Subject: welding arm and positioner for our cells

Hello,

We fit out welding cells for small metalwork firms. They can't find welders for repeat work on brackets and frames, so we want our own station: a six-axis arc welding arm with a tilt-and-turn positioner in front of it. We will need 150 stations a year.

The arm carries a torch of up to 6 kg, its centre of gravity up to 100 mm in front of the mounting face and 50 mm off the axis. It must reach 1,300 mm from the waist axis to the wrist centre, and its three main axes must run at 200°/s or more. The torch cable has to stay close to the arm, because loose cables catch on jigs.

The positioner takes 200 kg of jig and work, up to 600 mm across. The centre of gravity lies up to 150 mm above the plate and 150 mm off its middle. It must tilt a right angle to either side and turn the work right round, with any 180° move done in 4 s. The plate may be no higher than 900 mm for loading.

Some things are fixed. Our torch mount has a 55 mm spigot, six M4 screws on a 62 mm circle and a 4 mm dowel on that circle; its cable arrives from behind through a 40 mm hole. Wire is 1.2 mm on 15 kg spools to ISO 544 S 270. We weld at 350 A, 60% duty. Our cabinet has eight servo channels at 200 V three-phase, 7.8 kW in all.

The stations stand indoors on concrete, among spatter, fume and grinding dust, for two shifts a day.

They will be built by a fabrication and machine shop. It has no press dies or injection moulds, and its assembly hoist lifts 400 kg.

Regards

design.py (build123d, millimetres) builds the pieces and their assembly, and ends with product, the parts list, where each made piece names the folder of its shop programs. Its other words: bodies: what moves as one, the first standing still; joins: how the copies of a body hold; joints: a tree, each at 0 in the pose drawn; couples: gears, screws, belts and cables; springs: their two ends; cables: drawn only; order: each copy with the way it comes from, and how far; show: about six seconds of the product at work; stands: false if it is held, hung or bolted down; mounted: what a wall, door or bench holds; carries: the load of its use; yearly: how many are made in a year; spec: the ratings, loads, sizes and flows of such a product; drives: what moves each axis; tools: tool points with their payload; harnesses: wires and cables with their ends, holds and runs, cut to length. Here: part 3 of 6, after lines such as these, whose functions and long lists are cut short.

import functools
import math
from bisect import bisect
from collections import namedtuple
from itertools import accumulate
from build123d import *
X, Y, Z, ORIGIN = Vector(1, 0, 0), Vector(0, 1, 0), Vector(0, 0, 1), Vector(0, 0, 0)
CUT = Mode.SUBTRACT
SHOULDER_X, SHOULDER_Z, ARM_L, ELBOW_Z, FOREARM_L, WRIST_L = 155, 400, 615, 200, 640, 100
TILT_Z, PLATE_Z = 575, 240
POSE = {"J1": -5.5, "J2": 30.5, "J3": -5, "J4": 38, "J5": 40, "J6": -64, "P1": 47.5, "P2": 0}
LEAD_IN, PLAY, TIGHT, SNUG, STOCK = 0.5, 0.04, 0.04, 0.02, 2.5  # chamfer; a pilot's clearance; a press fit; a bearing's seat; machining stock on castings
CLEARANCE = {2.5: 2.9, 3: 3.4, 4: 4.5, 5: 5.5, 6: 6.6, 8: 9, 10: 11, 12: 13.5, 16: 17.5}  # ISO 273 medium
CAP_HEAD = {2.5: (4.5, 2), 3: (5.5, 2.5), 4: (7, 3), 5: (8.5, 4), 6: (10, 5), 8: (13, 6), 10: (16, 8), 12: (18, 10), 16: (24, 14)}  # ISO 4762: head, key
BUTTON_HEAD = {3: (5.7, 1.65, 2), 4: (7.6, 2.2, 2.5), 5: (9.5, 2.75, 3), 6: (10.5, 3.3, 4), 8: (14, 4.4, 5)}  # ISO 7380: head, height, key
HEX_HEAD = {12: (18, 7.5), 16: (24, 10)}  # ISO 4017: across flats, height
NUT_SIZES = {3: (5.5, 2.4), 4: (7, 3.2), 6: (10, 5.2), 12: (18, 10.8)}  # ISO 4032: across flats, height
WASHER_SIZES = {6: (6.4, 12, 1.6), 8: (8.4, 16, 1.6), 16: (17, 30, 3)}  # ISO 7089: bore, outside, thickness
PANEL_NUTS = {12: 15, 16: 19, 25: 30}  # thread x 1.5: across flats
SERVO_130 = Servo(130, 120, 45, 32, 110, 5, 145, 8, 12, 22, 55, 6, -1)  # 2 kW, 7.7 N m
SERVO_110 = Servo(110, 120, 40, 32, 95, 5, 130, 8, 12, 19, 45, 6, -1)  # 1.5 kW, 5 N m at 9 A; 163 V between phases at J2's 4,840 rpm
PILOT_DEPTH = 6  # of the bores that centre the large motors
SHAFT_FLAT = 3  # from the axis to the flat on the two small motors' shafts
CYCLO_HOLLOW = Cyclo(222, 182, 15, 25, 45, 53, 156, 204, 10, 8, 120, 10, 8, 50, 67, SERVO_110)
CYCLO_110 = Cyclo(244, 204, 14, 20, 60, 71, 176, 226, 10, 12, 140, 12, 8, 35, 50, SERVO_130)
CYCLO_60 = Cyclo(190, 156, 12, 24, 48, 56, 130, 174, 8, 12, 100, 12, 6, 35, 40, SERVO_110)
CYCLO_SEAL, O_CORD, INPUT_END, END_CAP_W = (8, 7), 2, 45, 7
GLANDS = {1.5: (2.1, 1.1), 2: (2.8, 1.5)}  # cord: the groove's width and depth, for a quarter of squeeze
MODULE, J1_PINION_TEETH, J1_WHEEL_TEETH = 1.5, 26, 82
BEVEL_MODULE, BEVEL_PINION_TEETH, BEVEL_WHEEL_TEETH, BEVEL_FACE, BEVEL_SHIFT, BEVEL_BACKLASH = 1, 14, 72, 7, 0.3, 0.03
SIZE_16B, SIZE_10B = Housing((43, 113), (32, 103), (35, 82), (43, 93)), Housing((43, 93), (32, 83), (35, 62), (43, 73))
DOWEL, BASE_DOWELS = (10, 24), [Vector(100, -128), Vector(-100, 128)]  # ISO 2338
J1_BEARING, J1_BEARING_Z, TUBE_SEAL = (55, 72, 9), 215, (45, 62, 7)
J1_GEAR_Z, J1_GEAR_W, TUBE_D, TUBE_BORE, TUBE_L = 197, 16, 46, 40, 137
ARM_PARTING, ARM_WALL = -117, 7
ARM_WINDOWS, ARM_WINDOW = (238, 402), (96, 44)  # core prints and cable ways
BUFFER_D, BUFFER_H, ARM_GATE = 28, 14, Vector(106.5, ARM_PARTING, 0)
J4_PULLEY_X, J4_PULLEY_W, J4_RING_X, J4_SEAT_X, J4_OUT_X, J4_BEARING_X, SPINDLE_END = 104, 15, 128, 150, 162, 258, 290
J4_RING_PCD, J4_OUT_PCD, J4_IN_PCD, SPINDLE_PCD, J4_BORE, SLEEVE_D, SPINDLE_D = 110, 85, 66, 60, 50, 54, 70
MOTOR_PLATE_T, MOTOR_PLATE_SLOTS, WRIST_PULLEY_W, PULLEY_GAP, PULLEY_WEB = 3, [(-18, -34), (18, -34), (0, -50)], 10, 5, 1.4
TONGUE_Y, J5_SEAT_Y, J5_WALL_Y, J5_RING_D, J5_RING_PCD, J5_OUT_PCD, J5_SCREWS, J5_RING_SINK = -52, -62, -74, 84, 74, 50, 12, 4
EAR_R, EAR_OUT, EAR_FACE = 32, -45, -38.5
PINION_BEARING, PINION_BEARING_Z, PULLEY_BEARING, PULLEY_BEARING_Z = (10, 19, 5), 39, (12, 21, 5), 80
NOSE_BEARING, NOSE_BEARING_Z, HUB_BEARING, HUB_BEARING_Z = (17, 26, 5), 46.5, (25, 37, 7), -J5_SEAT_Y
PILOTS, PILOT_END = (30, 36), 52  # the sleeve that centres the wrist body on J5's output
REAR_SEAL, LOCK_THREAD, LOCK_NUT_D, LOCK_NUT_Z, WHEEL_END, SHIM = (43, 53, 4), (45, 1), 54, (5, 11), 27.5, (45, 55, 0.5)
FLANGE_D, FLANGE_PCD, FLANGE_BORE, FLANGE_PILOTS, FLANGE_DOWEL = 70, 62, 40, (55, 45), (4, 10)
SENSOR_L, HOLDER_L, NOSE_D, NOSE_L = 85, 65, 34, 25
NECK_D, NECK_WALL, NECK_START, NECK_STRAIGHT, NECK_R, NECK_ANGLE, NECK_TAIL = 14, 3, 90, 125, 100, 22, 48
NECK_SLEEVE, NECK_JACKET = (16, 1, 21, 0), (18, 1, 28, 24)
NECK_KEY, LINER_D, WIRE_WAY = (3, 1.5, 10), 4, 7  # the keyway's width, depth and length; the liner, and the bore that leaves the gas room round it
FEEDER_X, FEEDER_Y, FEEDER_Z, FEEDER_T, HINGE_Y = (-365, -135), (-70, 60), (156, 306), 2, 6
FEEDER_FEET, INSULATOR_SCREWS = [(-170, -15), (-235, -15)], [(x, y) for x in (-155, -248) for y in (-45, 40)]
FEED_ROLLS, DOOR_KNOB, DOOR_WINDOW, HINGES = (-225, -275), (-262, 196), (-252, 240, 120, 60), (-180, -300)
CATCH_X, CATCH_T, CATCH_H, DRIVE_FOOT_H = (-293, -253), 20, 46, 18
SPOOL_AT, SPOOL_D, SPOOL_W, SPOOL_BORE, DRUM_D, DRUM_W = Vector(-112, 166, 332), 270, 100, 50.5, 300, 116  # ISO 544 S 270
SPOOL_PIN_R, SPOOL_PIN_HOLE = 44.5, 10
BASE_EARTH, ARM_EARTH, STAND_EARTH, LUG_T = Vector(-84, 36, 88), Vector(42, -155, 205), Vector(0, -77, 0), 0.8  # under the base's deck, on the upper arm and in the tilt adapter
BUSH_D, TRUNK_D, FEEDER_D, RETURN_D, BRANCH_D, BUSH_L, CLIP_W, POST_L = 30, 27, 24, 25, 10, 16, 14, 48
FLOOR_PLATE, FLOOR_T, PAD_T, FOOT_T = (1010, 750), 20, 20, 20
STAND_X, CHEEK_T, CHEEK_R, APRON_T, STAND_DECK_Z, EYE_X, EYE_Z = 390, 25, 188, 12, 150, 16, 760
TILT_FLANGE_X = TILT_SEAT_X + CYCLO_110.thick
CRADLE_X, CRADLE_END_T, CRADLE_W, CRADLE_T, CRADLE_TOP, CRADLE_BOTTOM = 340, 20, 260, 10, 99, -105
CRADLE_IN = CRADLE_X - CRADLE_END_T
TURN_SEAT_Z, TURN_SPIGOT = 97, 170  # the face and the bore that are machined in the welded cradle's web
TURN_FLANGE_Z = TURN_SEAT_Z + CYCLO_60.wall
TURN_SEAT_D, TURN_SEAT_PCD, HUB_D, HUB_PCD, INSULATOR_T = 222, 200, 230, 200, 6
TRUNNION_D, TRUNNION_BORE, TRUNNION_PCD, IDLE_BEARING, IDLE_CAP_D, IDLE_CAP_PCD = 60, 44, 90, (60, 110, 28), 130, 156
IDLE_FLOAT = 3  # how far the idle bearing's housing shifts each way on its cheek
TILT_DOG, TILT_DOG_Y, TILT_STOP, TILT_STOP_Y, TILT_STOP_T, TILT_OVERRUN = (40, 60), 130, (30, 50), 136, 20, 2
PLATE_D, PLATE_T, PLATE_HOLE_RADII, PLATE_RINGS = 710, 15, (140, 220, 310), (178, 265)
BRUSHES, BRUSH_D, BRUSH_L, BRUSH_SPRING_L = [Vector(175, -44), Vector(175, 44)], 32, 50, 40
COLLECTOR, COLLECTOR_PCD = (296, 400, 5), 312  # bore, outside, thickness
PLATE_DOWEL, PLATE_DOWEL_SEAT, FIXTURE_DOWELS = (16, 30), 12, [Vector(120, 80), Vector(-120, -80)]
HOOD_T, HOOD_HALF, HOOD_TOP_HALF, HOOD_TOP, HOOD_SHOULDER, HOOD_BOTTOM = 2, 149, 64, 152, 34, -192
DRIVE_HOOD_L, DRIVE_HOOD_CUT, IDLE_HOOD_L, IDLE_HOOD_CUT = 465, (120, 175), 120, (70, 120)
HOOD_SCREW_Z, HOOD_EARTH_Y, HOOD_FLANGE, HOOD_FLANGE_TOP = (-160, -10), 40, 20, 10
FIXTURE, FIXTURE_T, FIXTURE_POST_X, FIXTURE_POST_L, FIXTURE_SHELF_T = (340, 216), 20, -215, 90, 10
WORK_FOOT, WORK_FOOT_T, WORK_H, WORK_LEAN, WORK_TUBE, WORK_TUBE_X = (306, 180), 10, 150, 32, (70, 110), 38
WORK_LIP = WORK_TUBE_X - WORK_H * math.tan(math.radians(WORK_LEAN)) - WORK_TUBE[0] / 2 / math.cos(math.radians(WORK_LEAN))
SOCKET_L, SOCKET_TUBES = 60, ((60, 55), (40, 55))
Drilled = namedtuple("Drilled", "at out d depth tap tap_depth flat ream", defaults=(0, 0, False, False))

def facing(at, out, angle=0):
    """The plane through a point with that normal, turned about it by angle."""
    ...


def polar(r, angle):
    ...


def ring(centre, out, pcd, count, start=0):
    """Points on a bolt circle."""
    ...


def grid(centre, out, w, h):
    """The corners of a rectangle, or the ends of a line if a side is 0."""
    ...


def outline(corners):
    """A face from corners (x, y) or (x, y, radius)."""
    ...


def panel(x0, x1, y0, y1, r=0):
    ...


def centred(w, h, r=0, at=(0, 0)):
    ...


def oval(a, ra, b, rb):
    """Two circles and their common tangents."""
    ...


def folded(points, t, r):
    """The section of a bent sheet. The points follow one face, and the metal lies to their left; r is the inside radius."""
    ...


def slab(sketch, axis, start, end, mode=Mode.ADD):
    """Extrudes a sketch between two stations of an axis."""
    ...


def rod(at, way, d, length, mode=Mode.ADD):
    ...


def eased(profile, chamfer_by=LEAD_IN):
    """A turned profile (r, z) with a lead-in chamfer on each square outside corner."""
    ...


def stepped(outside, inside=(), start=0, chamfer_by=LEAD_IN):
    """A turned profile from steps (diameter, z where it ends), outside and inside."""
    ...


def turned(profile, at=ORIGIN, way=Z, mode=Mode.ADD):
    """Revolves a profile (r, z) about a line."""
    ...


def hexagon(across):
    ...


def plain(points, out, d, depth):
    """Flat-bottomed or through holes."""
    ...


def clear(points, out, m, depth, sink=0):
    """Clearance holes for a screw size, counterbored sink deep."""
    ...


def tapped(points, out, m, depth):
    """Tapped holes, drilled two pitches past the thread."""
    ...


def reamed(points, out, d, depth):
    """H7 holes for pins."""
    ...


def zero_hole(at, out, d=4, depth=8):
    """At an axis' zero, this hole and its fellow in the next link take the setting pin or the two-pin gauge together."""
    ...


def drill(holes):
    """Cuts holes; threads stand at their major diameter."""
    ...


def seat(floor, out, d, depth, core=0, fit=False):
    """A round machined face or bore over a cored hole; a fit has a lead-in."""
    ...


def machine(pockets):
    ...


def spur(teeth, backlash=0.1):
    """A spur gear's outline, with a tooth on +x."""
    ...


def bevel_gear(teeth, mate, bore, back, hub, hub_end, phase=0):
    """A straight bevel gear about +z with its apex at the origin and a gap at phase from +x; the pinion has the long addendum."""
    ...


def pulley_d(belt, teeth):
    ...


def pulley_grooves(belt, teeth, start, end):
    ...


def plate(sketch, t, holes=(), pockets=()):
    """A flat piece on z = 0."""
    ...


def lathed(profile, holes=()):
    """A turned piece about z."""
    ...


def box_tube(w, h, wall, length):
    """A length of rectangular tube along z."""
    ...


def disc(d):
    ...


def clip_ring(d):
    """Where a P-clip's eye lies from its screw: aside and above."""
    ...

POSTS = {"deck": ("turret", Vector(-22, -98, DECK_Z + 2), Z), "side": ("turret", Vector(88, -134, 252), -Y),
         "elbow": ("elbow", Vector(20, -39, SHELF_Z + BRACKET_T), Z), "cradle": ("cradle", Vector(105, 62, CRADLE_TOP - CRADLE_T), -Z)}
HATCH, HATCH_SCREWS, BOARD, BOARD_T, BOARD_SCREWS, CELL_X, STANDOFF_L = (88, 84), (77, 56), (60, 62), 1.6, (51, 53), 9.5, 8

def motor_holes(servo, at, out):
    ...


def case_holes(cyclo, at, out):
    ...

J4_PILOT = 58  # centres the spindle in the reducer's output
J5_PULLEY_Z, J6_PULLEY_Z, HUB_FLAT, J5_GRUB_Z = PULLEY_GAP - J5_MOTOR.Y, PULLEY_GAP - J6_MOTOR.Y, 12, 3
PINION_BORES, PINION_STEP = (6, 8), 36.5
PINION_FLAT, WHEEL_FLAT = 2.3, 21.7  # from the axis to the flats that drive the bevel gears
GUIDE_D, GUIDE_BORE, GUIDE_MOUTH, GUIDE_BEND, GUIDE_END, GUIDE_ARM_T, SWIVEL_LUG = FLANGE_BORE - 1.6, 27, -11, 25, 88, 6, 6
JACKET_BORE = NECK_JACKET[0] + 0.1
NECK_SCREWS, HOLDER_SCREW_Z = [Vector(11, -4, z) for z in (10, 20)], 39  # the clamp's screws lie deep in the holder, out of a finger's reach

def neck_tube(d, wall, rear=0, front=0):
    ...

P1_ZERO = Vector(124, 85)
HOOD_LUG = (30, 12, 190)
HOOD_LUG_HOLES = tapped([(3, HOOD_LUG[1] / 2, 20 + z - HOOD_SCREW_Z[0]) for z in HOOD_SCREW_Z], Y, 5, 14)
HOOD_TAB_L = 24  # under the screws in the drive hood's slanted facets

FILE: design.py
HOOD_TAB_HOLES = tapped([(3, HOOD_LUG[1] / 2, HOOD_TAB_L / 2)], Y, 5, 14)


def make_hood_lug():
    return plate(centred(*HOOD_LUG[:2]), HOOD_LUG[2], HOOD_LUG_HOLES)


def make_hood_tab():
    return plate(centred(*HOOD_LUG[:2]), HOOD_TAB_L, HOOD_TAB_HOLES)


# ================================================================ positioner: drives and cradle
def adapter_bore(cyclo):
    """From a motor's flange on z = 0: the step for its O-ring, its pilot, and a reducer's pilot on top."""
    width, depth = GLANDS[O_CORD]
    return [(cyclo.servo.pilot + 2 * width, depth), (cyclo.servo.pilot, PILOT_DEPTH), (50, cyclo.wall - cyclo.back - 1), (cyclo.body, cyclo.wall)]


def grease_ports(points, cyclo):
    return [hole._replace(depth=cyclo.wall - cyclo.back) for hole in tapped(points, -Z, 8, 12)]


TILT_NECK = 20
P1_PLUGS, P2_PLUGS = grid(ORIGIN, -Z, 156, 0), grid(ORIGIN, -Z, 138, 0)  # grease in and out
TILT_ADAPTER_PROFILE = stepped([(182, TILT_NECK), (CYCLO_110.flange, CYCLO_110.wall)], adapter_bore(CYCLO_110))
TILT_ADAPTER_HOLES = (motor_holes(SERVO_130, ORIGIN, -Z) + clear(ring(Z * CYCLO_110.wall, Z, CYCLO_110.pcd, CYCLO_110.n, 15), Z, CYCLO_110.m, CYCLO_110.wall - TILT_NECK + 1)
                      + tapped([STAND_EARTH], -Z, 6, 14) + grease_ports(P1_PLUGS, CYCLO_110))
TURN_SEAT_PROFILE = stepped([(TURN_SPIGOT - 0.2, 0), (TURN_SEAT_D, 24), (192, CYCLO_60.wall)], [(TURN_SPIGOT - 16, 0), *adapter_bore(CYCLO_60)], -5)
TURN_SEAT_HOLES = (motor_holes(SERVO_110, ORIGIN, -Z) + case_holes(CYCLO_60, Z * CYCLO_60.wall, Z) + tapped(ring(ORIGIN, -Z, TURN_SEAT_PCD, 6), -Z, 10, 16)
                   + grease_ports(P2_PLUGS, CYCLO_60) + zero_hole((0, TURN_SEAT_D / 2, 16), Y))
HUB_Z = TURN_FLANGE_Z + CYCLO_60.face - 3
HUB_T = PLATE_Z - PLATE_T - INSULATOR_T - HUB_Z
PLATE_HUB_PROFILE = stepped([(150, 9), (HUB_D, HUB_T)], [(CYCLO_60.carrier, 3), (50, HUB_T)])
PLATE_HUB_HOLES = (reamed(grid(Z * HUB_T, Z, HUB_PCD, 0), Z, PLATE_DOWEL[0], PLATE_DOWEL_SEAT) + zero_hole((0, HUB_D / 2, 17), Y)
                   + clear(ring(Z * HUB_T, Z, CYCLO_60.out_pcd, CYCLO_60.out_n), Z, 12, HUB_T, 13) + tapped(ring(Z * HUB_T, Z, HUB_PCD, 8, 22.5), Z, 8, 23))
TRUNNION_PILOT, TRUNNION_FACING, TRUNNION_FLANGE_T, IDLE_CAP_T = 70, 1.5, 12, 10
TRUNNION_X, IDLE_BEARING_X = CRADLE_X - TRUNNION_FACING, STAND_X - 22
TRUNNION_END = IDLE_BEARING_X + IDLE_BEARING[2]
RETURN_BUSH_X = TRUNNION_END + 6
# Trunnion and housing count z from the middle of the cradle. The trunnion goes in through the idle cheek, and its bore is flared for the harness.
# Its shoulder stands 2 off the bearing, so that the reducer alone places the cradle lengthwise
TRUNNION_PROFILE = eased([(TRUNNION_PILOT / 2 - PLAY / 2, CRADLE_IN), (TRUNNION_PILOT / 2 - PLAY / 2, TRUNNION_X), (56, TRUNNION_X), (56, TRUNNION_X + TRUNNION_FLANGE_T),
                          (TRUNNION_PILOT / 2, TRUNNION_X + TRUNNION_FLANGE_T), (TRUNNION_PILOT / 2, IDLE_BEARING_X - 2), (TRUNNION_D / 2 + SNUG / 4, IDLE_BEARING_X - 2),
                          (TRUNNION_D / 2 + SNUG / 4, TRUNNION_END), (TRUNNION_BORE / 2, TRUNNION_END), (TRUNNION_BORE / 2, CRADLE_X + 4), (30, CRADLE_IN)])
TRUNNION_HOLES = clear(ring(Z * (TRUNNION_X + TRUNNION_FLANGE_T), Z, TRUNNION_PCD, 6), Z, 10, TRUNNION_FLANGE_T)
# The cap houses the self-aligning bearing. It takes its place from the trunnion, with the cradle screwed to the reducer, and only then are its screws tightened in their wide holes.
BEARING_CAP_PROFILE = stepped([(IDLE_CAP_D, STAND_X), (182, STAND_X + IDLE_CAP_T), (124, RETURN_BUSH_X + 5), (56, RETURN_BUSH_X + BUSH_L)],
                              [(IDLE_BEARING[1] - SNUG / 2, TRUNNION_END), (98, RETURN_BUSH_X), (TUBE_BORE, RETURN_BUSH_X + BUSH_L)], IDLE_BEARING_X)
BEARING_CAP_HOLES = [Drilled(p, Z, 8 + 2 * IDLE_FLOAT, IDLE_CAP_T) for p in ring(Z * (STAND_X + IDLE_CAP_T), Z, IDLE_CAP_PCD, 6)]


def make_tilt_adapter():
    return lathed(TILT_ADAPTER_PROFILE, TILT_ADAPTER_HOLES)


def make_turn_seat():
    return lathed(TURN_SEAT_PROFILE, TURN_SEAT_HOLES)


def make_plate_hub():
    return lathed(PLATE_HUB_PROFILE, PLATE_HUB_HOLES)


def make_trunnion():
    return lathed(TRUNNION_PROFILE, TRUNNION_HOLES)


def make_bearing_cap():
    return lathed(BEARING_CAP_PROFILE, BEARING_CAP_HOLES)


LID_SCREW_Y = 95
CRADLE_LID_HOLES = tapped([(y, CRADLE_BOTTOM, CRADLE_END_T / 2) for y in (-LID_SCREW_Y, LID_SCREW_Y)], -Y, 5, 12)
# Both seats of the tilt axis are cut from outside, after welding: the idle end's first, on parallels that clear the tilt dog, and the drive end's with the cradle standing on that one
CRADLE_TOOLING = clear(grid(Z * CRADLE_END_T, Z, 210, 130), Z, 8, CRADLE_END_T)
DRIVE_END_POCKETS = [seat(Z * (TILT_FLANGE_X - CYCLO_110.face - CRADLE_IN), Z, CYCLO_110.carrier, CRADLE_X - TILT_FLANGE_X + CYCLO_110.face, 60, True)]
DRIVE_END_HOLES = CRADLE_LID_HOLES + clear(ring(Z * CRADLE_END_T, Z, CYCLO_110.out_pcd, CYCLO_110.out_n), Z, 12, CRADLE_END_T) + CRADLE_TOOLING
IDLE_END_POCKETS = [seat(Z * (TRUNNION_X - CRADLE_IN), Z, 116, TRUNNION_FACING, 60), seat(-Z * 0.5, Z, TRUNNION_PILOT, TRUNNION_X - CRADLE_IN + 0.5, 60, True)]
IDLE_END_HOLES = (CRADLE_LID_HOLES + zero_hole(P1_ZERO + Z * CRADLE_END_T, Z, 8, 10)
                  + tapped(ring(Z * CRADLE_END_T, Z, TRUNNION_PCD, 6), Z, 10, CRADLE_END_T + 3) + CRADLE_TOOLING)
BRUSH_SCREWS = [p for at in BRUSHES for p in grid(at + Z * CRADLE_TOP, Z, 0, 64)]
CRADLE_BEAM_POCKETS = [seat(Z * TURN_SEAT_Z, Z, TURN_SEAT_D + 4, CRADLE_TOP - TURN_SEAT_Z, 160),
                       seat(Z * (CRADLE_TOP - CRADLE_T - 0.5), Z, TURN_SPIGOT, TURN_SEAT_Z - CRADLE_TOP + CRADLE_T + 0.5, 160, True)]
BEAM_TOOLING = clear(grid(Z * CRADLE_TOP, Z, 500, 140), Z, 8, CRADLE_T)
CRADLE_BEAM_HOLES = (tapped([*BRUSH_SCREWS, POSTS["cradle"][1] + Z * CRADLE_T], Z, 6, CRADLE_T + 2)
                     + clear(ring(Z * CRADLE_TOP, Z, TURN_SEAT_PCD, 6), Z, 10, CRADLE_T) + BEAM_TOOLING)


def cradle_end_blank():
    half = CRADLE_W / 2 + 8
    with BuildSketch() as sketch:
        add(outline([(-half, CRADLE_BOTTOM, 6), (half, CRADLE_BOTTOM, 6), (half, CRADLE_TOP + 8, 26), (-half, CRADLE_TOP + 8, 26)]))
        Circle(30, mode=CUT)
    return sketch.sketch.face()


def make_cradle_drive_end():
    return plate(cradle_end_blank(), CRADLE_END_T, DRIVE_END_HOLES, DRIVE_END_POCKETS)


def make_cradle_idle_end():
    return plate(cradle_end_blank(), CRADLE_END_T, IDLE_END_HOLES, IDLE_END_POCKETS)


def cradle_channel():
    half = CRADLE_W / 2
    with BuildPart() as part:
        slab(folded([(half, CRADLE_BOTTOM), (half, CRADLE_TOP), (-half, CRADLE_TOP), (-half, CRADLE_BOTTOM)], CRADLE_T, 12), X, -CRADLE_IN, CRADLE_IN)
        drill(plain([Z * CRADLE_TOP], Z, CRADLE_BEAM_POCKETS[0].core, CRADLE_T) + plain([at + Z * CRADLE_TOP for at in BRUSHES], Z, 30, CRADLE_T))
    return part.part


def make_cradle_beam():
    with BuildPart() as part:
        add(cradle_channel())
        machine(CRADLE_BEAM_POCKETS)
        drill(CRADLE_BEAM_HOLES)
    return part.part


def make_cradle_lid():
    return plate(centred(2 * CRADLE_X, CRADLE_W, 5), 2, plain(grid(Z * 2, Z, 2 * CRADLE_X - CRADLE_END_T, 2 * LID_SCREW_Y), Z, CLEARANCE[5], 2))


def make_tilt_dog():
    """Turns with the cradle's drive end, outside the reducer, and meets a tilt stop just past either limit."""
    return plate(centred(*TILT_DOG), TILT_STOP_T)


def make_tilt_stop():
    return plate(centred(*TILT_STOP), TILT_STOP_T)


# ================================================================ positioner: faceplate and current collector
PLATE_SCREWS = ring(Z * PLATE_T, Z, HUB_PCD, 8, 22.5)
FACEPLATE_HOLES = (plain(PLATE_SCREWS, Z, 20, 10.5) + [Drilled(p, Z, 12, PLATE_T) for p in PLATE_SCREWS] + tapped(ring(ORIGIN, -Z, COLLECTOR_PCD, 8, 22.5), -Z, 5, 9)
                   + reamed(grid(Z * PLATE_T, Z, HUB_PCD, 0), Z, PLATE_DOWEL[0], PLATE_T) + reamed([p + Z * PLATE_T for p in FIXTURE_DOWELS], Z, DOWEL[0], PLATE_T)
                   + tapped([p for r in PLATE_HOLE_RADII for p in ring(Z * PLATE_T, Z, 2 * r, 8)], Z, 10, PLATE_T + 3))
RING_DEPTH = 1


def make_faceplate():
    """Faced on both sides and round its rim, so that the work's side runs true with the hub's and the collector ring's."""
    with BuildPart() as part:
        extrude(disc(PLATE_D), PLATE_T)
        for r in PLATE_RINGS:  # scribed rings to centre the work by
            turned([(r - RING_DEPTH, PLATE_T), (r, PLATE_T - RING_DEPTH), (r + RING_DEPTH, PLATE_T)], mode=CUT)
        drill(FACEPLATE_HOLES)
    return part.part


def make_plate_insulator():
    top = Z * INSULATOR_T
    return plate(disc(HUB_D + 10), INSULATOR_T, plain(ring(top, Z, HUB_PCD, 8, 22.5), Z, 12, INSULATOR_T) + plain(grid(top, Z, HUB_PCD, 0), Z, PLATE_DOWEL[0] + 0.5, INSULATOR_T))


def make_collector_ring():
    """The brushes' copper track under the faceplate."""
    bore, outside, t = COLLECTOR
    return plate(disc(outside), t, plain([Z * t], Z, bore, t) + plain(ring(Z * t, Z, COLLECTOR_PCD, 8, 22.5), Z, CLEARANCE[5], t))


INSULATING_BUSH_PROFILE = stepped([(11.8, 9), (19, 11)], [(8.5, 11)], chamfer_by=0.3)
PRESSED_R, SLIDING_R = PLATE_DOWEL[0] / 2 + TIGHT, (PLATE_DOWEL[0] - SNUG) / 2  # in the hub, and in the faceplate
PLATE_DOWEL_PROFILE = eased([(0, 0), (PRESSED_R, 0), (PRESSED_R, PLATE_DOWEL_SEAT), (SLIDING_R, PLATE_DOWEL_SEAT + INSULATOR_T), (SLIDING_R, PLATE_DOWEL[1]), (0, PLATE_DOWEL[1])], LEAD_IN)
BRUSH_Z = PLATE_Z - PLATE_T - COLLECTOR[2] - BRUSH_L
BRUSH_HOLDER_L, BRUSH_SPRING = 106, (30, 2.5, 58)  # the spring's outside, wire and free length
BRUSH_HOLDER_PROFILE = stepped([(80, 12), (48, BRUSH_HOLDER_L)], [(22, BRUSH_Z - BRUSH_SPRING_L - CRADLE_TOP), (BRUSH_D, BRUSH_HOLDER_L)])
BRUSH_HOLDER_HOLES = clear(grid(ORIGIN, -Z, 0, 64), -Z, 6, 12)


def make_insulating_bush():
    return lathed(INSULATING_BUSH_PROFILE)


def make_brush_holder():
    return lathed(BRUSH_HOLDER_PROFILE, BRUSH_HOLDER_HOLES)


def make_brush_spring():
    return lathed(stepped([(BRUSH_SPRING[0], BRUSH_SPRING_L)], [(BRUSH_SPRING[0] - 2 * BRUSH_SPRING[1], BRUSH_SPRING_L)], chamfer_by=0.1))


def make_brush():
    return lathed(stepped([(BRUSH_D - 0.15, BRUSH_L)]))


def make_plate_dowel():
    """Centres the faceplate on its hub and carries the torque, without bridging the insulator."""
    return lathed(PLATE_DOWEL_PROFILE)


# ================================================================ positioner: hoods, from the cheek outward along x
HOOD_SECTION = [(HOOD_HALF, HOOD_BOTTOM), (HOOD_HALF, HOOD_SHOULDER), (HOOD_TOP_HALF, HOOD_TOP), (-HOOD_TOP_HALF, HOOD_TOP), (-HOOD_HALF, HOOD_SHOULDER), (-HOOD_HALF, HOOD_BOTTOM)]
VENT_PITCH, VENT_W = 10, 4

def hood_socket_plane(length, corner):
    """The middle of a hood's slanted underside, which carries its sockets; x runs across the hood."""
    return Plane((length - corner[0] / 2, 0, HOOD_BOTTOM + corner[1] / 2), x_dir=Y, z_dir=(corner[1], 0, -corner[0]))


DRIVE_SOCKET, IDLE_SOCKET, RETURN_SOCKET = (-55, 20), (-60, 0), (50, 0)


def hood(length, corner, vents):
    with BuildPart() as part:
        slab(folded(HOOD_SECTION, HOOD_T, 6), X, 0, length)
        slab(outline([(length - corner[0], HOOD_BOTTOM), (length, HOOD_BOTTOM), (length, HOOD_BOTTOM + corner[1])]), Y, -HOOD_HALF, HOOD_HALF, CUT)
        for facet, first, count, slot in vents:
            a, b = (Vector(0, *p) for p in HOOD_SECTION[facet:facet + 2])
            with BuildSketch(Plane((a + b) / 2 + X * (first + VENT_PITCH * (count - 1) / 2), x_dir=X, z_dir=X.cross(b - a))):
                with GridLocations(VENT_PITCH, 0, count, 1):
                    Rectangle(VENT_W, slot)
            extrude(amount=HOOD_T, mode=CUT)
    return part.part


def hood_end(length, corner, socket, round_sockets=()):
    """The floor, slant and end of a hood, welded in between its sides."""
    half, top = HOOD_HALF - HOOD_T, HOOD_TOP - HOOD_T
    with BuildPart() as part:
        slab(folded([(0, HOOD_BOTTOM), (length - corner[0], HOOD_BOTTOM), (length, HOOD_BOTTOM + corner[1]), (length, top)], HOOD_T, HOOD_T), Y, -half, half)
        for side in (-1, 1):
            slab(outline([(side * half, HOOD_SHOULDER - 2.5), (side * half, top), (side * (HOOD_TOP_HALF - 3.5), top)]), X, length - HOOD_T, length, CUT)
        with BuildSketch(hood_socket_plane(length, corner)):
            with Locations(socket):
                RectangleRounded(*SIZE_10B.cutout, 2)
                with GridLocations(*SIZE_10B.screws, 2, 2):
                    Circle(CLEARANCE[4] / 2)
            for at in round_sockets:
                with Locations(at):
                    Circle(12.5)
        extrude(amount=-HOOD_T, mode=CUT)
        drill(plain([(length, HOOD_EARTH_Y, 0)], X, CLEARANCE[6], HOOD_T))  # the earth stud's seat is kept bare
    return part.part


HOOD_SCREW_X = HOOD_LUG[0] / 2 + 3
HOOD_HOLES = [h for side in (-1, 1) for h in plain([(HOOD_SCREW_X, side * HOOD_HALF, z) for z in HOOD_SCREW_Z], Y * side, 6, HOOD_T)]


def facet_screw(side):
    """Near the top of a slanted facet of the drive hood, facing out."""
    top = Vector(HOOD_SCREW_X, side * HOOD_TOP_HALF, HOOD_TOP)
    down = (Vector(HOOD_SCREW_X, side * HOOD_HALF, HOOD_SHOULDER) - top).normalized()
    return facing(top + down * 20, X.cross(down) * side)


FACET_SCREWS = [facet_screw(side) for side in (-1, 1)]


def make_drive_hood():
    """Its sides are flanged outward where they meet the cheek."""
    t = HOOD_T
    with BuildPart() as flange:
        slab(folded([(0, HOOD_HALF + HOOD_FLANGE), (0, HOOD_HALF - t), (10, HOOD_HALF - t)], t, t), Z, HOOD_BOTTOM, HOOD_FLANGE_TOP)
        fillet(flange.edges().filter_by(Axis.X).group_by(Axis.Y)[-1], 6)
        mirror(about=Plane.XZ)
    with BuildPart() as part:
        add(hood(DRIVE_HOOD_L, DRIVE_HOOD_CUT, [(1, 50, 18, 80), (2, 75, 13, 70), (3, 50, 18, 80)]))
        slab(panel(0, 3 * t, HOOD_BOTTOM, HOOD_FLANGE_TOP + t), Y, -HOOD_HALF, HOOD_HALF, CUT)
        add(flange.part)
        drill(HOOD_HOLES + [h for p in FACET_SCREWS for h in plain([p.origin], p.z_dir, 6, t)])
    return part.part


def make_idle_hood():
    with BuildPart() as part:
        add(hood(IDLE_HOOD_L, IDLE_HOOD_CUT, []))
        drill(HOOD_HOLES)
    return part.part


def make_drive_hood_end():
    return hood_end(DRIVE_HOOD_L, DRIVE_HOOD_CUT, DRIVE_SOCKET)


def make_idle_hood_end():
    return hood_end(IDLE_HOOD_L, IDLE_HOOD_CUT, IDLE_SOCKET, [RETURN_SOCKET])


# ================================================================ fixture and work, on the faceplate
FIXTURE_SCREWS = grid(Z * FIXTURE_T, Z, 2 * PLATE_HOLE_RADII[0], 0)
FIXTURE_STOP, FIXTURE_POST = (22, 16, 12), (50, 50, 4)
FIXTURE_STOPS = [Vector(x, -(WORK_FOOT[1] + FIXTURE_STOP[1]) / 2, FIXTURE_T) for x in (-100, 84)] + [Vector((WORK_FOOT[0] + FIXTURE_STOP[1]) / 2, 64, FIXTURE_T)]
FIXTURE_PLATE_HOLES = clear(FIXTURE_SCREWS, Z, 10, FIXTURE_T, 11) + tapped(FIXTURE_STOPS, Z, 6, FIXTURE_T + 2) + reamed(FIXTURE_DOWELS, -Z, DOWEL[0], DOWEL[1] / 2)
FIXTURE_STOP_HOLES = clear([Z * FIXTURE_STOP[2]], Z, 6, FIXTURE_STOP[2])
CLAMP_X = -256
CLAMP_SCREWS = grid((CLAMP_X, 0, FIXTURE_SHELF_T), Z, 26, 36)
FIXTURE_SHELF_HOLES = tapped(CLAMP_SCREWS, Z, 5, FIXTURE_SHELF_T + 2)


def make_fixture_plate():
    x, y, tongue = FIXTURE[0] / 2, FIXTURE[1] / 2, FIXTURE_POST_X - 35
    return plate(outline([(x, -y, 3), (x, y, 3), (-x, y, 3), (-x, 35, 10), (tongue, 35, 5), (tongue, -35, 5), (-x, -35, 10), (-x, -y, 3)]), FIXTURE_T, FIXTURE_PLATE_HOLES)


def make_fixture_post():
    return box_tube(*FIXTURE_POST, FIXTURE_POST_L)


def make_fixture_shelf():
    return plate(panel(-292, -120, -34, 34, 5), FIXTURE_SHELF_T, FIXTURE_SHELF_HOLES + plain([(FIXTURE_POST_X, 0, FIXTURE_SHELF_T)], Z, 12, FIXTURE_SHELF_T))


def make_fixture_stop():
    return plate(centred(*FIXTURE_STOP[:2]), FIXTURE_STOP[2], FIXTURE_STOP_HOLES)


def make_workpiece():
    """A leaning tube on a foot plate, with four short tubes at its lip."""
    (socket, width), (sleeve, _) = SOCKET_TUBES
    with BuildPart() as part:
        with Locations(Pos(WORK_TUBE_X, 0, WORK_FOOT_T) * Rot(0, -WORK_LEAN, 0) * Pos(0, 0, -40)):
            add(box_tube(*WORK_TUBE, 4, 2 * WORK_H))
        split(bisect_by=Plane.XY.offset(WORK_FOOT_T), keep=Keep.TOP)
        split(bisect_by=Plane.XY.offset(WORK_FOOT_T + WORK_H), keep=Keep.BOTTOM)
        add(plate(centred(*WORK_FOOT, 14), WORK_FOOT_T, plain(grid(Z * WORK_FOOT_T, Z, 246, 112), Z, 16, WORK_FOOT_T)))
        with BuildSketch(Plane.XY.offset(WORK_FOOT_T + WORK_H)):
            add(panel(WORK_LIP - socket - sleeve, WORK_LIP + 2, -width, width, 8))
            for x0, x1 in ((WORK_LIP - socket, WORK_LIP + 2), (WORK_LIP - socket - sleeve, WORK_LIP - socket)):
                add([panel(x0 + 4, x1 - 4, y + 4, y + width - 4, 4) for y in (-width, 0)], mode=CUT)
        extrude(amount=-SOCKET_L)
    return part.part


# ================================================================ bought: fasteners, bearings, seals
@functools.cache
def make_screw(kind, m, length):
    """ISO 4762, 7380, 4017 and 4026 screws."""
    shank = [(m / 2, 0), (m / 2, 0.12 * m - length), (0.38 * m, -length), (0, -length)]
    with BuildPart() as part:
        if kind == "Screw":
            head, key = CAP_HEAD[m]
            turned([(0, m), (head / 2 - 0.09 * m, m), (head / 2, 0.9 * m), (head / 2, 0), *shank])
            slab(hexagon(key), Z, 0.45 * m, m, CUT)
        elif kind == "Button screw":
            head, high, key = BUTTON_HEAD[m]
            turned([(0, high), (0.7 * key, high), (head / 2, 0.25 * high), (head / 2, 0), *shank])
            slab(hexagon(key), Z, 0.3 * high, high, CUT)
        elif kind == "Bolt":
            turned([(0, 0), *shank])
            slab(hexagon(HEX_HEAD[m][0]), Z, 0, HEX_HEAD[m][1])
        else:
            turned([(0, 0), *shank])
            slab(hexagon(m / 2), Z, -0.4 * m, 0, CUT)
    return part.part


def make_dowel(d, length):
    return lathed(stepped([(d, length)], chamfer_by=0.3))


def make_anchor():
    """What stands above the floor of an M16 wedge anchor, with its washer and nut."""
    with BuildPart() as part:
        turned(stepped([(16, FLOOR_T), (30, FLOOR_T + 3), (16, FLOOR_T + 30)]))
        slab(hexagon(24), Z, FLOOR_T + 3, FLOOR_T + 17)
    return part.part


def make_eye_bolt():
    """The ring swivels on its captive screw, into the plane of the sling."""
    with BuildPart() as part:
        turned([(0, -17), (4, -17), (5, -16), (5, 0), (12.5, 0), (12.5, 6), (10, 9), (7.5, 9), (7.5, 14), (0, 14)])
        with Locations((0, 0, 23)):
            Torus(17.5, 5, rotation=(90, 0, 0))
        slab(hexagon(6), Z, 9, 14, CUT)
    return part.part


def make_standoff():
    with BuildPart() as part:
        slab(hexagon(5.5), Z, 0, STANDOFF_L)
        rod(ORIGIN, -Z, 3, 3)
        rod(Z * STANDOFF_L, -Z, 3, 6, CUT)
    return part.part


def make_inner_ring(bore, outside, width):
    return lathed(stepped([(bore + 0.32 * (outside - bore), width)], [(bore, width)], chamfer_by=0.3))


def make_outer_ring(bore, outside, width):
    """With the rolling elements and their shields."""
    race, land = (bore + 0.32 * (outside - bore)) / 2 + 0.03, (outside - 0.32 * (outside - bore)) / 2
    return lathed(eased([(land, 0), (outside / 2, 0), (outside / 2, width), (land, width), (land, width - 0.3), (race, width - 0.3), (race, 0.3), (land, 0.3)], 0.3))


def make_lip_seal(shaft, outside, width, oversize=0):
    """oversize: the press allowance on its rubber rim, DIN 3760."""
    r, rim = shaft / 2, (outside + oversize) / 2
    return lathed([(rim - 1.5, 0), (rim - 0.5, 0), (rim, 0.5), (rim, width), (r + 0.8, width), (r, 2), (r + 0.8, 1), (r + 2, 1), (r + 2, width - 1.5), (rim - 1.5, width - 1.5)])


def make_end_cap(cyclo):
    """Closes the grease room at a carrier's bore; its shut face lies on z = 0, and its rubber rim is 0.6 over the bore."""
    r = cyclo.bore / 2 + 0.3
    return lathed(eased([(0, 0), (r, 0), (r, END_CAP_W), (r - 1.5, END_CAP_W), (r - 1.5, 1.5), (0, 1.5)], 0.3))


O_RING_PLACE = Pos(0, 0, -5.65)


def seal_place(cyclo):
    return Pos(0, 0, cyclo.case - CYCLO_SEAL[1])


def o_ring_bore(cyclo):
    return cyclo.body - 3.3


def make_o_ring(bore, cord=O_CORD):
    with BuildPart() as part:
        Torus((bore + cord) / 2, cord / 2)
    return part.part


def in_gland(seal):
    """From a face into the middle of the groove behind it."""
    return Pos(0, 0, GLANDS[seal[1]][1] / 2)


def make_buffer():
    return lathed([(0, -10), (3.2, -10), (4, -9.2), (4, 0), (BUFFER_D / 2, 0), (BUFFER_D / 2 - 1, BUFFER_H, 3), (0, BUFFER_H)])


def make_clip(d):
    """A rubber-lined P-clip; the cable runs along x."""
    eye = clip_ring(d)
    with BuildPart() as part:
        slab(outline([(-CLIP_W / 2, -7, 4), (CLIP_W / 2, -7, 4), (CLIP_W / 2, eye.Y), (-CLIP_W / 2, eye.Y)]), Z, 0, 3)
        rod(eye - X * (CLIP_W / 2), X, d + 3.6, CLIP_W)
        rod(eye - X * (CLIP_W / 2), X, d, CLIP_W, CUT)
        drill(plain([Z * 3], Z, CLEARANCE[6], 3))
    return part.part


# ================================================================ bought: servo motors
def servo_section(servo):
    """Square, with its corners cut back for the flange's screws."""
    half = servo.square / 2
    edge = min(0.7 * half, (servo.pcd / 2 - CAP_HEAD[servo.m][0] / 2 - 0.7) * math.sqrt(2) - half) if servo.facing else 0.62 * half
    return outline([(*tuple(Vector(x, y).rotate(Axis.Z, a))[:2], half / 5) for a in (0, 90, 180, 270) for x, y in ((half, edge), (edge, half))])


def servo_sockets(servo):
    """The mouths of the power and the encoder socket, and the way their plugs come out."""
    depths = (servo.stator + servo.brake / 2, servo.stator + servo.brake + servo.encoder / 2)
    aside = Vector(16 * servo.facing, servo.square / 2 + 13, 0) if servo.facing else Y * (servo.square / 2 + 4)
    return [aside - Z * d for d in depths], X * servo.facing if servo.facing else Y


def servo_socket(servo, which):
    mouth = servo_sockets(servo)[0][which]
    if servo.facing:
        slab(centred(32, 26 - 6 * which, 5, (0, mouth.Z)), Y, 0.4 * servo.square, mouth.Y + 12 - 3 * which)
    else:
        slab(centred(18, 9, 1, (0, mouth.Z)), Y, 0.4 * servo.square, mouth.Y)


def servo_flange_holes(servo):
    points = ring(ORIGIN, Z, servo.pcd, 4, 45)
    return plain(points, Z, CLEARANCE[servo.m], servo.flange) if servo.facing else [Drilled(p, Z, servo.m, servo.flange, 0, 0, True) for p in points]


def make_stator(servo):
    with BuildPart() as part:
        slab(centred(servo.square, servo.square, servo.square / 14), Z, -servo.flange, 0)
        slab(servo_section(servo), Z, -servo.stator, -servo.flange)
        turned(stepped([(servo.pilot - PLAY, servo.pilot_h)], start=-1))
        rod(Z * servo.pilot_h, -Z, servo.shaft + 0.06, servo.stator + servo.pilot_h, CUT)
        rod(-Z * servo.flange, -Z, 0.5 * servo.square + 1, servo.stator - 2 * servo.flange, CUT)
        drill(servo_flange_holes(servo))
    return part.part


def make_brake(servo):
    with BuildPart() as part:
        slab(servo_section(servo), Z, -servo.stator - servo.brake, -servo.stator)
        servo_socket(servo, 0)
        rod(-Z * servo.stator, -Z, 0.7 * servo.square + 1, servo.brake / 4 + 1, CUT)
        rod(-Z * servo.stator, -Z, servo.shaft + 1, servo.brake, CUT)
    return part.part


def make_encoder(servo):
    front = -Z * (servo.stator + servo.brake)
    with BuildPart() as part:
        turned([(0, 0), (0.48 * servo.square, 0), (0.47 * servo.square, servo.encoder, servo.square / 12), (0, servo.encoder)], front, -Z)
        servo_socket(servo, 1)
        rod(front, -Z, 0.7 * servo.square, servo.encoder - 4, CUT)
    return part.part


def shaft_end_hole(servo):
    m = 6 if servo.shaft > 16 else 5 if servo.key else 3
    return tapped([Z * servo.shaft_l], Z, m, 3 * m)


def make_rotor(servo):
    """Shaft, magnets, brake disc and code disc, with the shaft's key or flat."""
    d, stator, brake = servo.shaft - 0.01, -servo.stator, -servo.stator - servo.brake
    with BuildPart() as part:
        turned(stepped([(0.45 * servo.square, brake - 4), (d, stator - servo.brake / 4 - 0.5), (0.7 * servo.square, stator - 0.5), (d, stator + servo.flange + 0.2),
                        (0.5 * servo.square, -servo.flange - 0.2), (d, servo.shaft_l)], start=brake - 6))
        if servo.key:
            slab(panel(0, servo.shaft / 2 + servo.key / 2 - 0.5, 0.01 - servo.key / 2, servo.key / 2 - 0.01), Z, 0.4 * servo.shaft_l, servo.shaft_l - 2)
        else:
            slab(panel(SHAFT_FLAT, 10, -10, 10), Z, PULLEY_GAP, servo.shaft_l, CUT)
        drill(shaft_end_hole(servo))
    return part.part


def keyway(servo, start, end):
    slab(panel(0, servo.shaft / 2 + servo.key / 2 - 0.2, -servo.key / 2, servo.key / 2), Z, start, end, CUT)


# ================================================================ bought: reducers, gears, pulleys, belts
def make_cyclo_case(c):
    """The pin ring, with the outer races of the two angular-contact bearings."""
    with BuildPart() as part:
        turned(stepped([(c.body - PLAY, 0), (c.flange, c.thick), (c.body - PLAY, c.case)],
                       [(c.carrier + 0.06, c.case - CYCLO_SEAL[1]), (c.carrier + 2 * CYCLO_SEAL[0], c.case)], -c.back))
        turned([(o_ring_bore(c) / 2, -7), (c.body, -7), (c.body, -4.3), (o_ring_bore(c) / 2, -4.3)], mode=CUT)
        drill(plain(ring(ORIGIN, -Z, c.pcd, c.n, 180 / c.n), -Z, CLEARANCE[c.m], c.thick))
    return part.part


def carrier_holes(c):
    return tapped(ring(Z * c.face, Z, c.out_pcd, c.out_n), Z, c.out_m, 2 * c.out_m + 2)


def make_cyclo_carrier(c):
    """The output, with its cranks and lobed discs."""
    inside = [(70.06, -1), (c.bore, c.face)] if c is CYCLO_HOLLOW else [(c.bore, c.face)]
    return lathed(stepped([(c.carrier - PLAY, c.face)], inside, 1 - c.back), carrier_holes(c))


def make_cyclo_seal(c):
    return make_lip_seal(c.carrier - PLAY, c.carrier + 2 * CYCLO_SEAL[0], CYCLO_SEAL[1])


def make_input_gear(c):
    shaft_end = c.servo.shaft_l - c.wall
    with BuildPart() as part:
        turned(stepped([(c.bore - 1, 12), (18, INPUT_END - 12), (c.bore - 0.4, INPUT_END)],
                       [(c.servo.shaft, shaft_end), (CLEARANCE[shaft_end_hole(c.servo)[0].tap], INPUT_END)], 9 - c.wall))
        keyway(c.servo, 9 - c.wall, shaft_end)
    return part.part


def make_centre_gear():
    with BuildPart() as part:
        slab(spur(J1_WHEEL_TEETH), Z, 1, J1_GEAR_W - 1)
        shoulder = J1_BEARING_Z - J1_GEAR_Z
        turned(stepped([(70, 1), (60, shoulder), (J1_BEARING[0] + SNUG / 2, shoulder + 9)], start=-17.8))
        rod(Z * (shoulder + 9), -Z, TUBE_D + 2, 50, CUT)
    return part.part


J4_OUTPUT_HOLES = tapped(ring(Z * J4_OUT_X, Z, J4_OUT_PCD, 8), Z, 5, 12)
J4_GENERATOR_HOLES = [Drilled(p, -Z, 4, 8, flat=True) for p in ring(Z * (J4_PULLEY_X + J4_PULLEY_W), Z, J4_IN_PCD, 6)]
J5_RING_HOLES = [Drilled(p, Z, 4, 12, flat=True) for p in ring(Z * -J5_SEAT_Y, Z, J5_RING_PCD, J5_SCREWS, 15)]


def make_j4_ring():
    return lathed(stepped([(120, J4_SEAT_X), (100 - PLAY, J4_SEAT_X + 5)], [(96.06, J4_SEAT_X + 5)], J4_RING_X),
                  plain(ring(Z * J4_SEAT_X, Z, J4_RING_PCD, 8, 22.5), Z, CLEARANCE[5], J4_SEAT_X - J4_RING_X))


def make_j4_output():
    return lathed(stepped([(96, J4_OUT_X)], [(72.06, 138), (78.06, 148), (72.06, J4_OUT_X - 4), (J4_PILOT, J4_OUT_X)], J4_RING_X + 1), J4_OUTPUT_HOLES)


def make_j4_generator():
    return lathed(stepped([(76 - PLAY, J4_RING_X), (72, 138.1), (78, 147.9), (72, J4_OUT_X - 4.2)], [(56, J4_OUT_X - 4.2)], J4_PULLEY_X + J4_PULLEY_W), J4_GENERATOR_HOLES)


def make_j5_ring():
    return lathed(stepped([(J5_RING_D - PLAY, -J5_SEAT_Y)], [(64.06, -J5_SEAT_Y)], -J5_SEAT_Y - 12), J5_RING_HOLES)


def make_j5_output():
    return lathed(stepped([(64, 60)], [(PILOTS[1], PILOT_END), (34.06, 60)], -EAR_OUT), clear(ring(Z * 60, Z, J5_OUT_PCD, J5_SCREWS, 15), Z, 3, 15, 5))


def make_j5_generator():
    """On a hollow shaft with a bearing seat at each side of the cam, and two flats for the pulley's screws."""
    end = PULLEY_BEARING_Z + PULLEY_BEARING[2]
    with BuildPart() as part:
        turned(stepped([(NOSE_BEARING[0] + SNUG / 4, NOSE_BEARING_Z + NOSE_BEARING[2]), (19.5, PILOT_END + 0.5), (34, 59), (28, HUB_BEARING_Z),
                        (HUB_BEARING[0] + SNUG / 4, HUB_BEARING_Z + HUB_BEARING[2]), (HUB_BEARING[0] - SNUG, end)],
                       [(13, PULLEY_BEARING_Z - 1), (PULLEY_BEARING[1] - 2, PULLEY_BEARING_Z), (PULLEY_BEARING[1] - SNUG / 2, end)], NOSE_BEARING_Z, 0.3))
        for flat_side in (panel(-20, -HUB_FLAT, -10, 10), panel(-10, 10, HUB_FLAT, 20)):
            slab(flat_side, Z, J5_PULLEY_Z, end, CUT)
    return part.part


def make_bevel_pinion():
    with BuildPart() as part:
        bevel_gear(BEVEL_PINION_TEETH, BEVEL_WHEEL_TEETH, PINION_BORES[0], PINION_BEARING_Z - 1.5, 12.5, PINION_BEARING_Z)
        rod(Z * PINION_STEP, Z, PINION_BORES[1], 5, CUT)
        slab(panel(PINION_FLAT, 3.2, -2.2, 2.2), Z, 30, 35)
    return part.part


def make_bevel_wheel():
    with BuildPart() as part:
        bevel_gear(BEVEL_WHEEL_TEETH, BEVEL_PINION_TEETH, LOCK_THREAD[0] + SNUG, 16, 54, WHEEL_END, 180 - POSE["J6"] - 180 / BEVEL_WHEEL_TEETH)
        rod(ORIGIN, Z, LOCK_NUT_D + 1, LOCK_NUT_Z[1], CUT)
        slab(panel(WHEEL_FLAT, 23.5, -7.5, 7.5), Z, 13, 26)
    return part.part


def make_flat_ring(bore, outside, thick):
    return plate(disc(outside), thick, plain([Z * thick], Z, bore, thick))


def make_motor_pulley(stage, servo):
    """A stock pulley with two flanges, bored to its shaft's key or flat; a screw draws it onto the shaft's end."""
    d, (width, rim) = pulley_d(stage.belt, stage.small), (J4_PULLEY_W + 2, 0.8) if servo.key else (WRIST_PULLEY_W, 0.4)
    deep = width - 4 if servo.key else servo.shaft_l - PULLEY_GAP
    web = [(CLEARANCE[5], width)] if servo.key else [(CLEARANCE[3], deep + PULLEY_WEB), (6.5, width)]
    with BuildPart() as part:
        turned(stepped([(d + 4, rim), (d, width - rim), (d + 4, width)], [(servo.shaft, deep), *web], chamfer_by=0.2))
        pulley_grooves(stage.belt, stage.small, rim, width - rim)
        if servo.key:
            keyway(servo, 0, deep)
        else:
            slab(panel(SHAFT_FLAT, 4.2, -3, 3), Z, 0.2, deep)
    return part.part


def make_belt(stage, centres):
    """From the large pulley at the origin to the small one on +x; its teeth are drawn on the free spans."""
    belt, half = stage.belt, 0.42 * stage.belt.groove_w
    small, large = (pulley_d(belt, teeth) / 2 + 0.03 for teeth in (stage.small, stage.large))
    lean = math.degrees(math.acos((large - small) / centres))
    span = math.sqrt(centres ** 2 - (large - small) ** 2)
    with BuildPart() as part:
        with BuildSketch():
            add(oval((0, 0), large + belt.back, (centres, 0), small + belt.back))
            add(oval((0, 0), large, (centres, 0), small), mode=CUT)
            add([panel(large - 0.9 * belt.groove_depth, large + 1, -side * s - half, -side * s + half, 0.7 * half).rotate(Axis.Z, side * lean)
                 for side in (-1, 1) for s in range(15, int(span) - 13, belt.pitch)])
        extrude(amount=stage.width)
    return part.part


def belt_length(stage, centres):
    pitch = stage.belt.pitch
    small, large = (teeth * pitch / math.pi for teeth in (stage.small, stage.large))
    return pitch * round((2 * centres + math.pi * (small + large) / 2 + (large - small) ** 2 / (4 * centres)) / pitch)


# ================================================================ bought: torch, feeder and spool
# The mount's rotary coupling lets the torch turn with J6 while the cable stands still; the cable's power pin screws into it
SWIVEL_BACK, SWIVEL_STEPS, PIN_THREAD, CABLE_END, LINER_END = -28, [(25, 10), (34, 34), (20, 44)], (16, 14), -58, 14
NECK_CLAMP_HOLES = plain([p + Y * 4.5 for p in NECK_SCREWS], -Y, 4, 14)


def make_shock_sensor():
    profile = [(WIRE_WAY / 2, -2.5), (FLANGE_PILOTS[0] / 2 - PLAY / 2, -2.5), (FLANGE_PILOTS[0] / 2 - PLAY / 2, 0), (36.5, 0), (36.5, 8), (26, 8),
               (26, 55), (25.3, 55), (25.3, 66), (26, 66),  # the groove for the boot's lip
               (26, SENSOR_L - 8), (24, SENSOR_L), (WIRE_WAY / 2, SENSOR_L)]
    with BuildPart() as part:
        turned(eased(profile))
        turned(stepped([(d + PLAY, z) for d, z in SWIVEL_STEPS], start=SWIVEL_BACK, chamfer_by=0.3), mode=CUT)
        drill(clear(ring(Z * 8, Z, FLANGE_PCD, 6, 30), Z, 4, 8) + plain([(FLANGE_PCD / 2, 0, 8)], Z, FLANGE_DOWEL[0] + SNUG, 8))
    return part.part


def make_torch_swivel():
    with BuildPart() as part:
        slab(panel(10, GUIDE_D / 2, -SWIVEL_LUG / 2, SWIVEL_LUG / 2, 1), Z, SWIVEL_BACK + 4, SWIVEL_BACK + 16)
        turned(stepped(SWIVEL_STEPS, [(PIN_THREAD[0], SWIVEL_BACK + PIN_THREAD[1] + 1), (WIRE_WAY, SWIVEL_STEPS[-1][1])], SWIVEL_BACK))
    return part.part


def make_cable_plug():
    """Crimped on the torch cable's leads, hose and liner guide, with a hexagon for the spanner."""
    tip = SWIVEL_BACK + PIN_THREAD[1]
    with BuildPart() as part:
        turned(stepped([(24, SWIVEL_BACK - 10), (PIN_THREAD[0], tip)], start=CABLE_END))
        slab(hexagon(22), Z, SWIVEL_BACK - 10, SWIVEL_BACK)
        rod(Z * CABLE_END, Z, WIRE_WAY, tip - CABLE_END, CUT)
    return part.part


def make_neck_clamp():
    """The mount's live nose: slit, drawn shut by two screws, with the key in its bore."""
    floor, (key_w, key_depth, key_l) = NECK_START - SENSOR_L, NECK_KEY
    with BuildPart() as part:
        turned(stepped([(NOSE_D - 0.1, NOSE_L)], [(WIRE_WAY, floor), (NECK_D + PLAY, NOSE_L)]))
        slab(panel(0, NOSE_D, -0.5, 0.5), Z, floor + 2, NOSE_L, CUT)
        slab(panel(-NECK_D / 2 - 1, key_depth - 0.2 - NECK_D / 2, (SNUG - key_w) / 2, (key_w - SNUG) / 2), Z, floor, floor + key_l - 2)
        drill(plain([p - Y * 14 for p in NECK_SCREWS], -Y, 7.5, 14) + plain(NECK_SCREWS, -Y, CLEARANCE[4], 4) + NECK_CLAMP_HOLES)
    return part.part


def make_neck_sleeve():
    return neck_tube(*NECK_SLEEVE)


def make_neck_liner():
    """Takes the wire over from the cable's liner and leads it to the contact tip."""
    return neck_tube(LINER_D, 1, SWIVEL_BACK - NECK_START, -LINER_END)


def make_sensor_boot():
    return lathed([(35, 8), (36.5, 8), (36.5, 28, 3), (32, 34, 3), (31, 56, 6), (28.5, 66), (25.2, 66), (25.2, 58), (29, 54), (30, 32), (35, 26)])


def make_tip_holder():
    return lathed(stepped([(10, 0), (17.5, 2), (14, 22)], [(6, LINER_END - 4), (LINER_D, LINER_END), (6, 22)], -10), [Drilled(Z * 7 + way * 7, way, 2, 6, flat=True) for way in (X, Y, -X, -Y)])


def make_contact_tip():
    """With the wire's stick-out."""
    return lathed([(0, 15), (3, 15), (3, 22), (4, 22), (4, 40), (2.5, 46), (0.6, 46), (0.6, 58), (0, 58)])


def make_gas_nozzle():
    return lathed([(9.5, -20), (11, -20), (11, 28), (8.5, 46), (7, 46), (9.5, 28)])


DRIVE_FOOT_HOLES = tapped([(x, y, FEEDER_Z[0] + FEEDER_T) for x, y in FEEDER_FEET], -Z, 6, 12)
ROLL_D, TORCH_PLUG_L = 30, 96
GAS_PORT = Vector(-158, 0, ELBOW_Z + 20)
FEED_AXIS = Vector(FEED_ROLLS[0], 0, ELBOW_Z - ROLL_D / 2 - 0.5)


DRIVE_X, DRIVE_Y, DRIVE_Z = (FEEDER_X[0] + 22, FEEDER_X[1] - 6), (-22, -8), FEEDER_Z[0] + FEEDER_T + DRIVE_FOOT_H


def make_drive_foot():
    """All that joins the live drive to its case."""
    with BuildPart() as part:
        slab(panel(DRIVE_X[0] + 24, DRIVE_X[1] - 4, *DRIVE_Y), Z, DRIVE_Z - DRIVE_FOOT_H, DRIVE_Z)
        drill(DRIVE_FOOT_HOLES)
    return part.part


def make_wire_drive():
    """A four-roll feed plate with its pressure arms, wire guides, torch socket and worm-gear motor."""
    back, front = DRIVE_X
    with BuildPart() as part:
        slab(panel(back + 20, front, DRIVE_Z, 276, 4), Y, *DRIVE_Y)
        slab(panel(-290, -215, DRIVE_Z, 240, 14), Y, -62, -22)
        rod((-215, -42, 218), X, 38, 70)
        slab(panel(front - 34, front, ELBOW_Z - 20, ELBOW_Z + 20, 3), Y, -8, 20)
        for x0, x1 in ((back, -293), (-257, -243), (-207, front - 30)):
            slab(panel(x0, x1, ELBOW_Z - 5, ELBOW_Z + 5), Y, -9, 5)
        for x in FEED_ROLLS:
            rod((x, -8, ELBOW_Z + ROLL_D / 2 + 0.5), Y, ROLL_D, 14)
            slab(centred(44, 14, 4, (x, 238)), Y, -8, 12)
            rod((x, 2, 245), Z, 16, 30)
        rod((FEED_ROLLS[1], -8, ELBOW_Z - ROLL_D / 2 - 0.5), Y, ROLL_D, 14)
        rod((FEED_ROLLS[0], -8, ELBOW_Z - ROLL_D / 2 - 0.5), -Y, 10.06, 40, CUT)
        rod((back, 0, ELBOW_Z), X, 2, front - back, CUT)
        rod((front, 0, ELBOW_Z), -X, 24, 16, CUT)
        rod(GAS_PORT, -Z, 4, 19.5, CUT)
    return part.part


def make_hinge():
    with BuildPart() as part:
        slab(centred(36, 30, 3), Z, 0, 3)
        rod((-18, 0, 4.5), X, 8, 36)
        drill(plain(grid(Z * 3, Z, 22, 20), Z, CLEARANCE[3], 3))
    return part.part


def make_bulkhead(hole, head, out, inside, bore, floor=0):
    """A fitting that sits in a wall's hole, with its head on z = 0."""
    with BuildPart() as part:
        turned(stepped([(hole, 0), (head - 3, out)], start=-inside))
        slab(hexagon(head), Z, 0, 6)
        rod(Z * out, -Z, bore, out + inside - floor, CUT)
    return part.part


@functools.cache
def make_nut(m):
    flats, height = NUT_SIZES[m]
    with BuildPart() as part:
        turned([(m / 2, 0), (flats / 2, 0), (0.58 * flats, 0.062 * flats), (0.58 * flats, height - 0.062 * flats), (flats / 2, height), (m / 2, height)])
        slab(hexagon(flats), Z, 0, height, Mode.INTERSECT)
    return part.part


@functools.cache
def make_washer(m):
    return make_flat_ring(*WASHER_SIZES[m])


def make_earth_screw():
    """With a captive serrated lock washer."""
    with BuildPart() as part:
        turned(stepped([(6, 0), (11, 1.4)], start=-12, chamfer_by=0.3))
        slab(hexagon(10), Z, 1.4, 5.4)
    return part.part


def make_panel_nut(d):
    return plate(hexagon(PANEL_NUTS[d]), 4, plain([Z * 4], Z, d, 4))


def make_gas_valve():
    with BuildPart() as part:
        slab(centred(24, 24, 3), Z, -40, 0)
        rod((0, 12, -20), Y, 24, 26)
        turned(stepped([(12, 8), (10, 16)]))
        rod(Z * 16, -Z, 4, 56, CUT)
    return part.part


def make_spool():
    with BuildPart() as part:
        turned(stepped([(SPOOL_D, 5), (150, SPOOL_W - 5), (SPOOL_D, SPOOL_W)], [(SPOOL_BORE, SPOOL_W)]))
        with BuildSketch():
            with PolarLocations(52, 6):
                Circle(19)
            with PolarLocations(104, 6, 30):
                SlotOverall(42, 20)
            with Locations(polar(SPOOL_PIN_R, 30)):
                Circle(SPOOL_PIN_HOLE / 2)
        extrude(amount=SPOOL_W, mode=CUT)
    return part.part


def make_cable_bush(bundle):
    return lathed(stepped([(TUBE_BORE + 1, BUSH_L)], [(bundle, BUSH_L)]))


def make_grommet():
    return lathed(stepped([(20.6, 0), (25, 3)], [(BRANCH_D, 3)], -6))


def make_edge_guard():
    """A rubber channel round the rim of a window in the upper arm."""
    (length, width), half = ARM_WINDOW, ARM_WALL / 2 + 0.5
    with BuildPart() as part:
        slab(centred(width - 1, length - 1, 19.5), Z, -half, half)
        for side in (-1, 1):
            slab(centred(width + 5, length + 5, 22.5), Z, side * half, side * (half + 2))
        slab(centred(width - 6, length - 6, 17), Z, -half - 2, half + 2, CUT)
    return part.part


def make_blanking_plug():
    return lathed(stepped([(14.5, 0), (18, 2)], start=-4))


def make_nozzle_insulator():
    return lathed(stepped([(21, -20), (19 + 2 * TIGHT, 0)], [(JACKET_BORE, -NECK_JACKET[3]), (NECK_SLEEVE[0] + 0.1, 0)], -30))


def make_door_knob():
    return lathed(stepped([(6, 0), (12, 4), (20, 12)], start=-12))


def make_feed_roll():
    return lathed(stepped([(10, -7.8), (ROLL_D, 6)], start=-47.8))


def make_torch_plug():
    return lathed(stepped([(24, 0), (25, TORCH_PLUG_L)], [(WIRE_WAY, TORCH_PLUG_L)], -14))


def make_plug_handle():
    return lathed(stepped([(36, 76), (30, TORCH_PLUG_L)], [(25, TORCH_PLUG_L)]))


def make_plug_ferrule():
    return lathed(stepped([(33, TORCH_PLUG_L - 5)], [(30, TORCH_PLUG_L - 5)], 76))


def make_drum_back():
    return lathed(stepped([(DRUM_D - 4, 12)], [(30.4, 12)], 10))


def make_spool_brake():
    return lathed(stepped([(40, 70)], [(30.1, 64), (CLEARANCE[10], 70)], 12))


def make_spool_hub():
    """Its thread runs on under the spool, so that the nut clamps it; the pin carries the brake's drag."""
    with BuildPart() as part:
        turned(stepped([(104, 17), (SPOOL_BORE - 0.4, 12 + SPOOL_W), (48, 129)], [(40.1, 70.2), (30, 129)], 13))
        rod((*polar(SPOOL_PIN_R, 30), 17), Z, SPOOL_PIN_HOLE - 1, 15)
    return part.part


def make_hub_cap():
    return lathed(stepped([(30 + 2 * TIGHT, 129), (36, 130.5)], [(27, 129), (0, 130.5)], 121, 0.3))


def make_wire_coil():
    return lathed(stepped([(SPOOL_D - 14, SPOOL_W - 5)], [(150, SPOOL_W - 5)], 5))


def make_spool_nut():
    return lathed(stepped([(72, 129)], [(48, 129)], 17 + SPOOL_W))
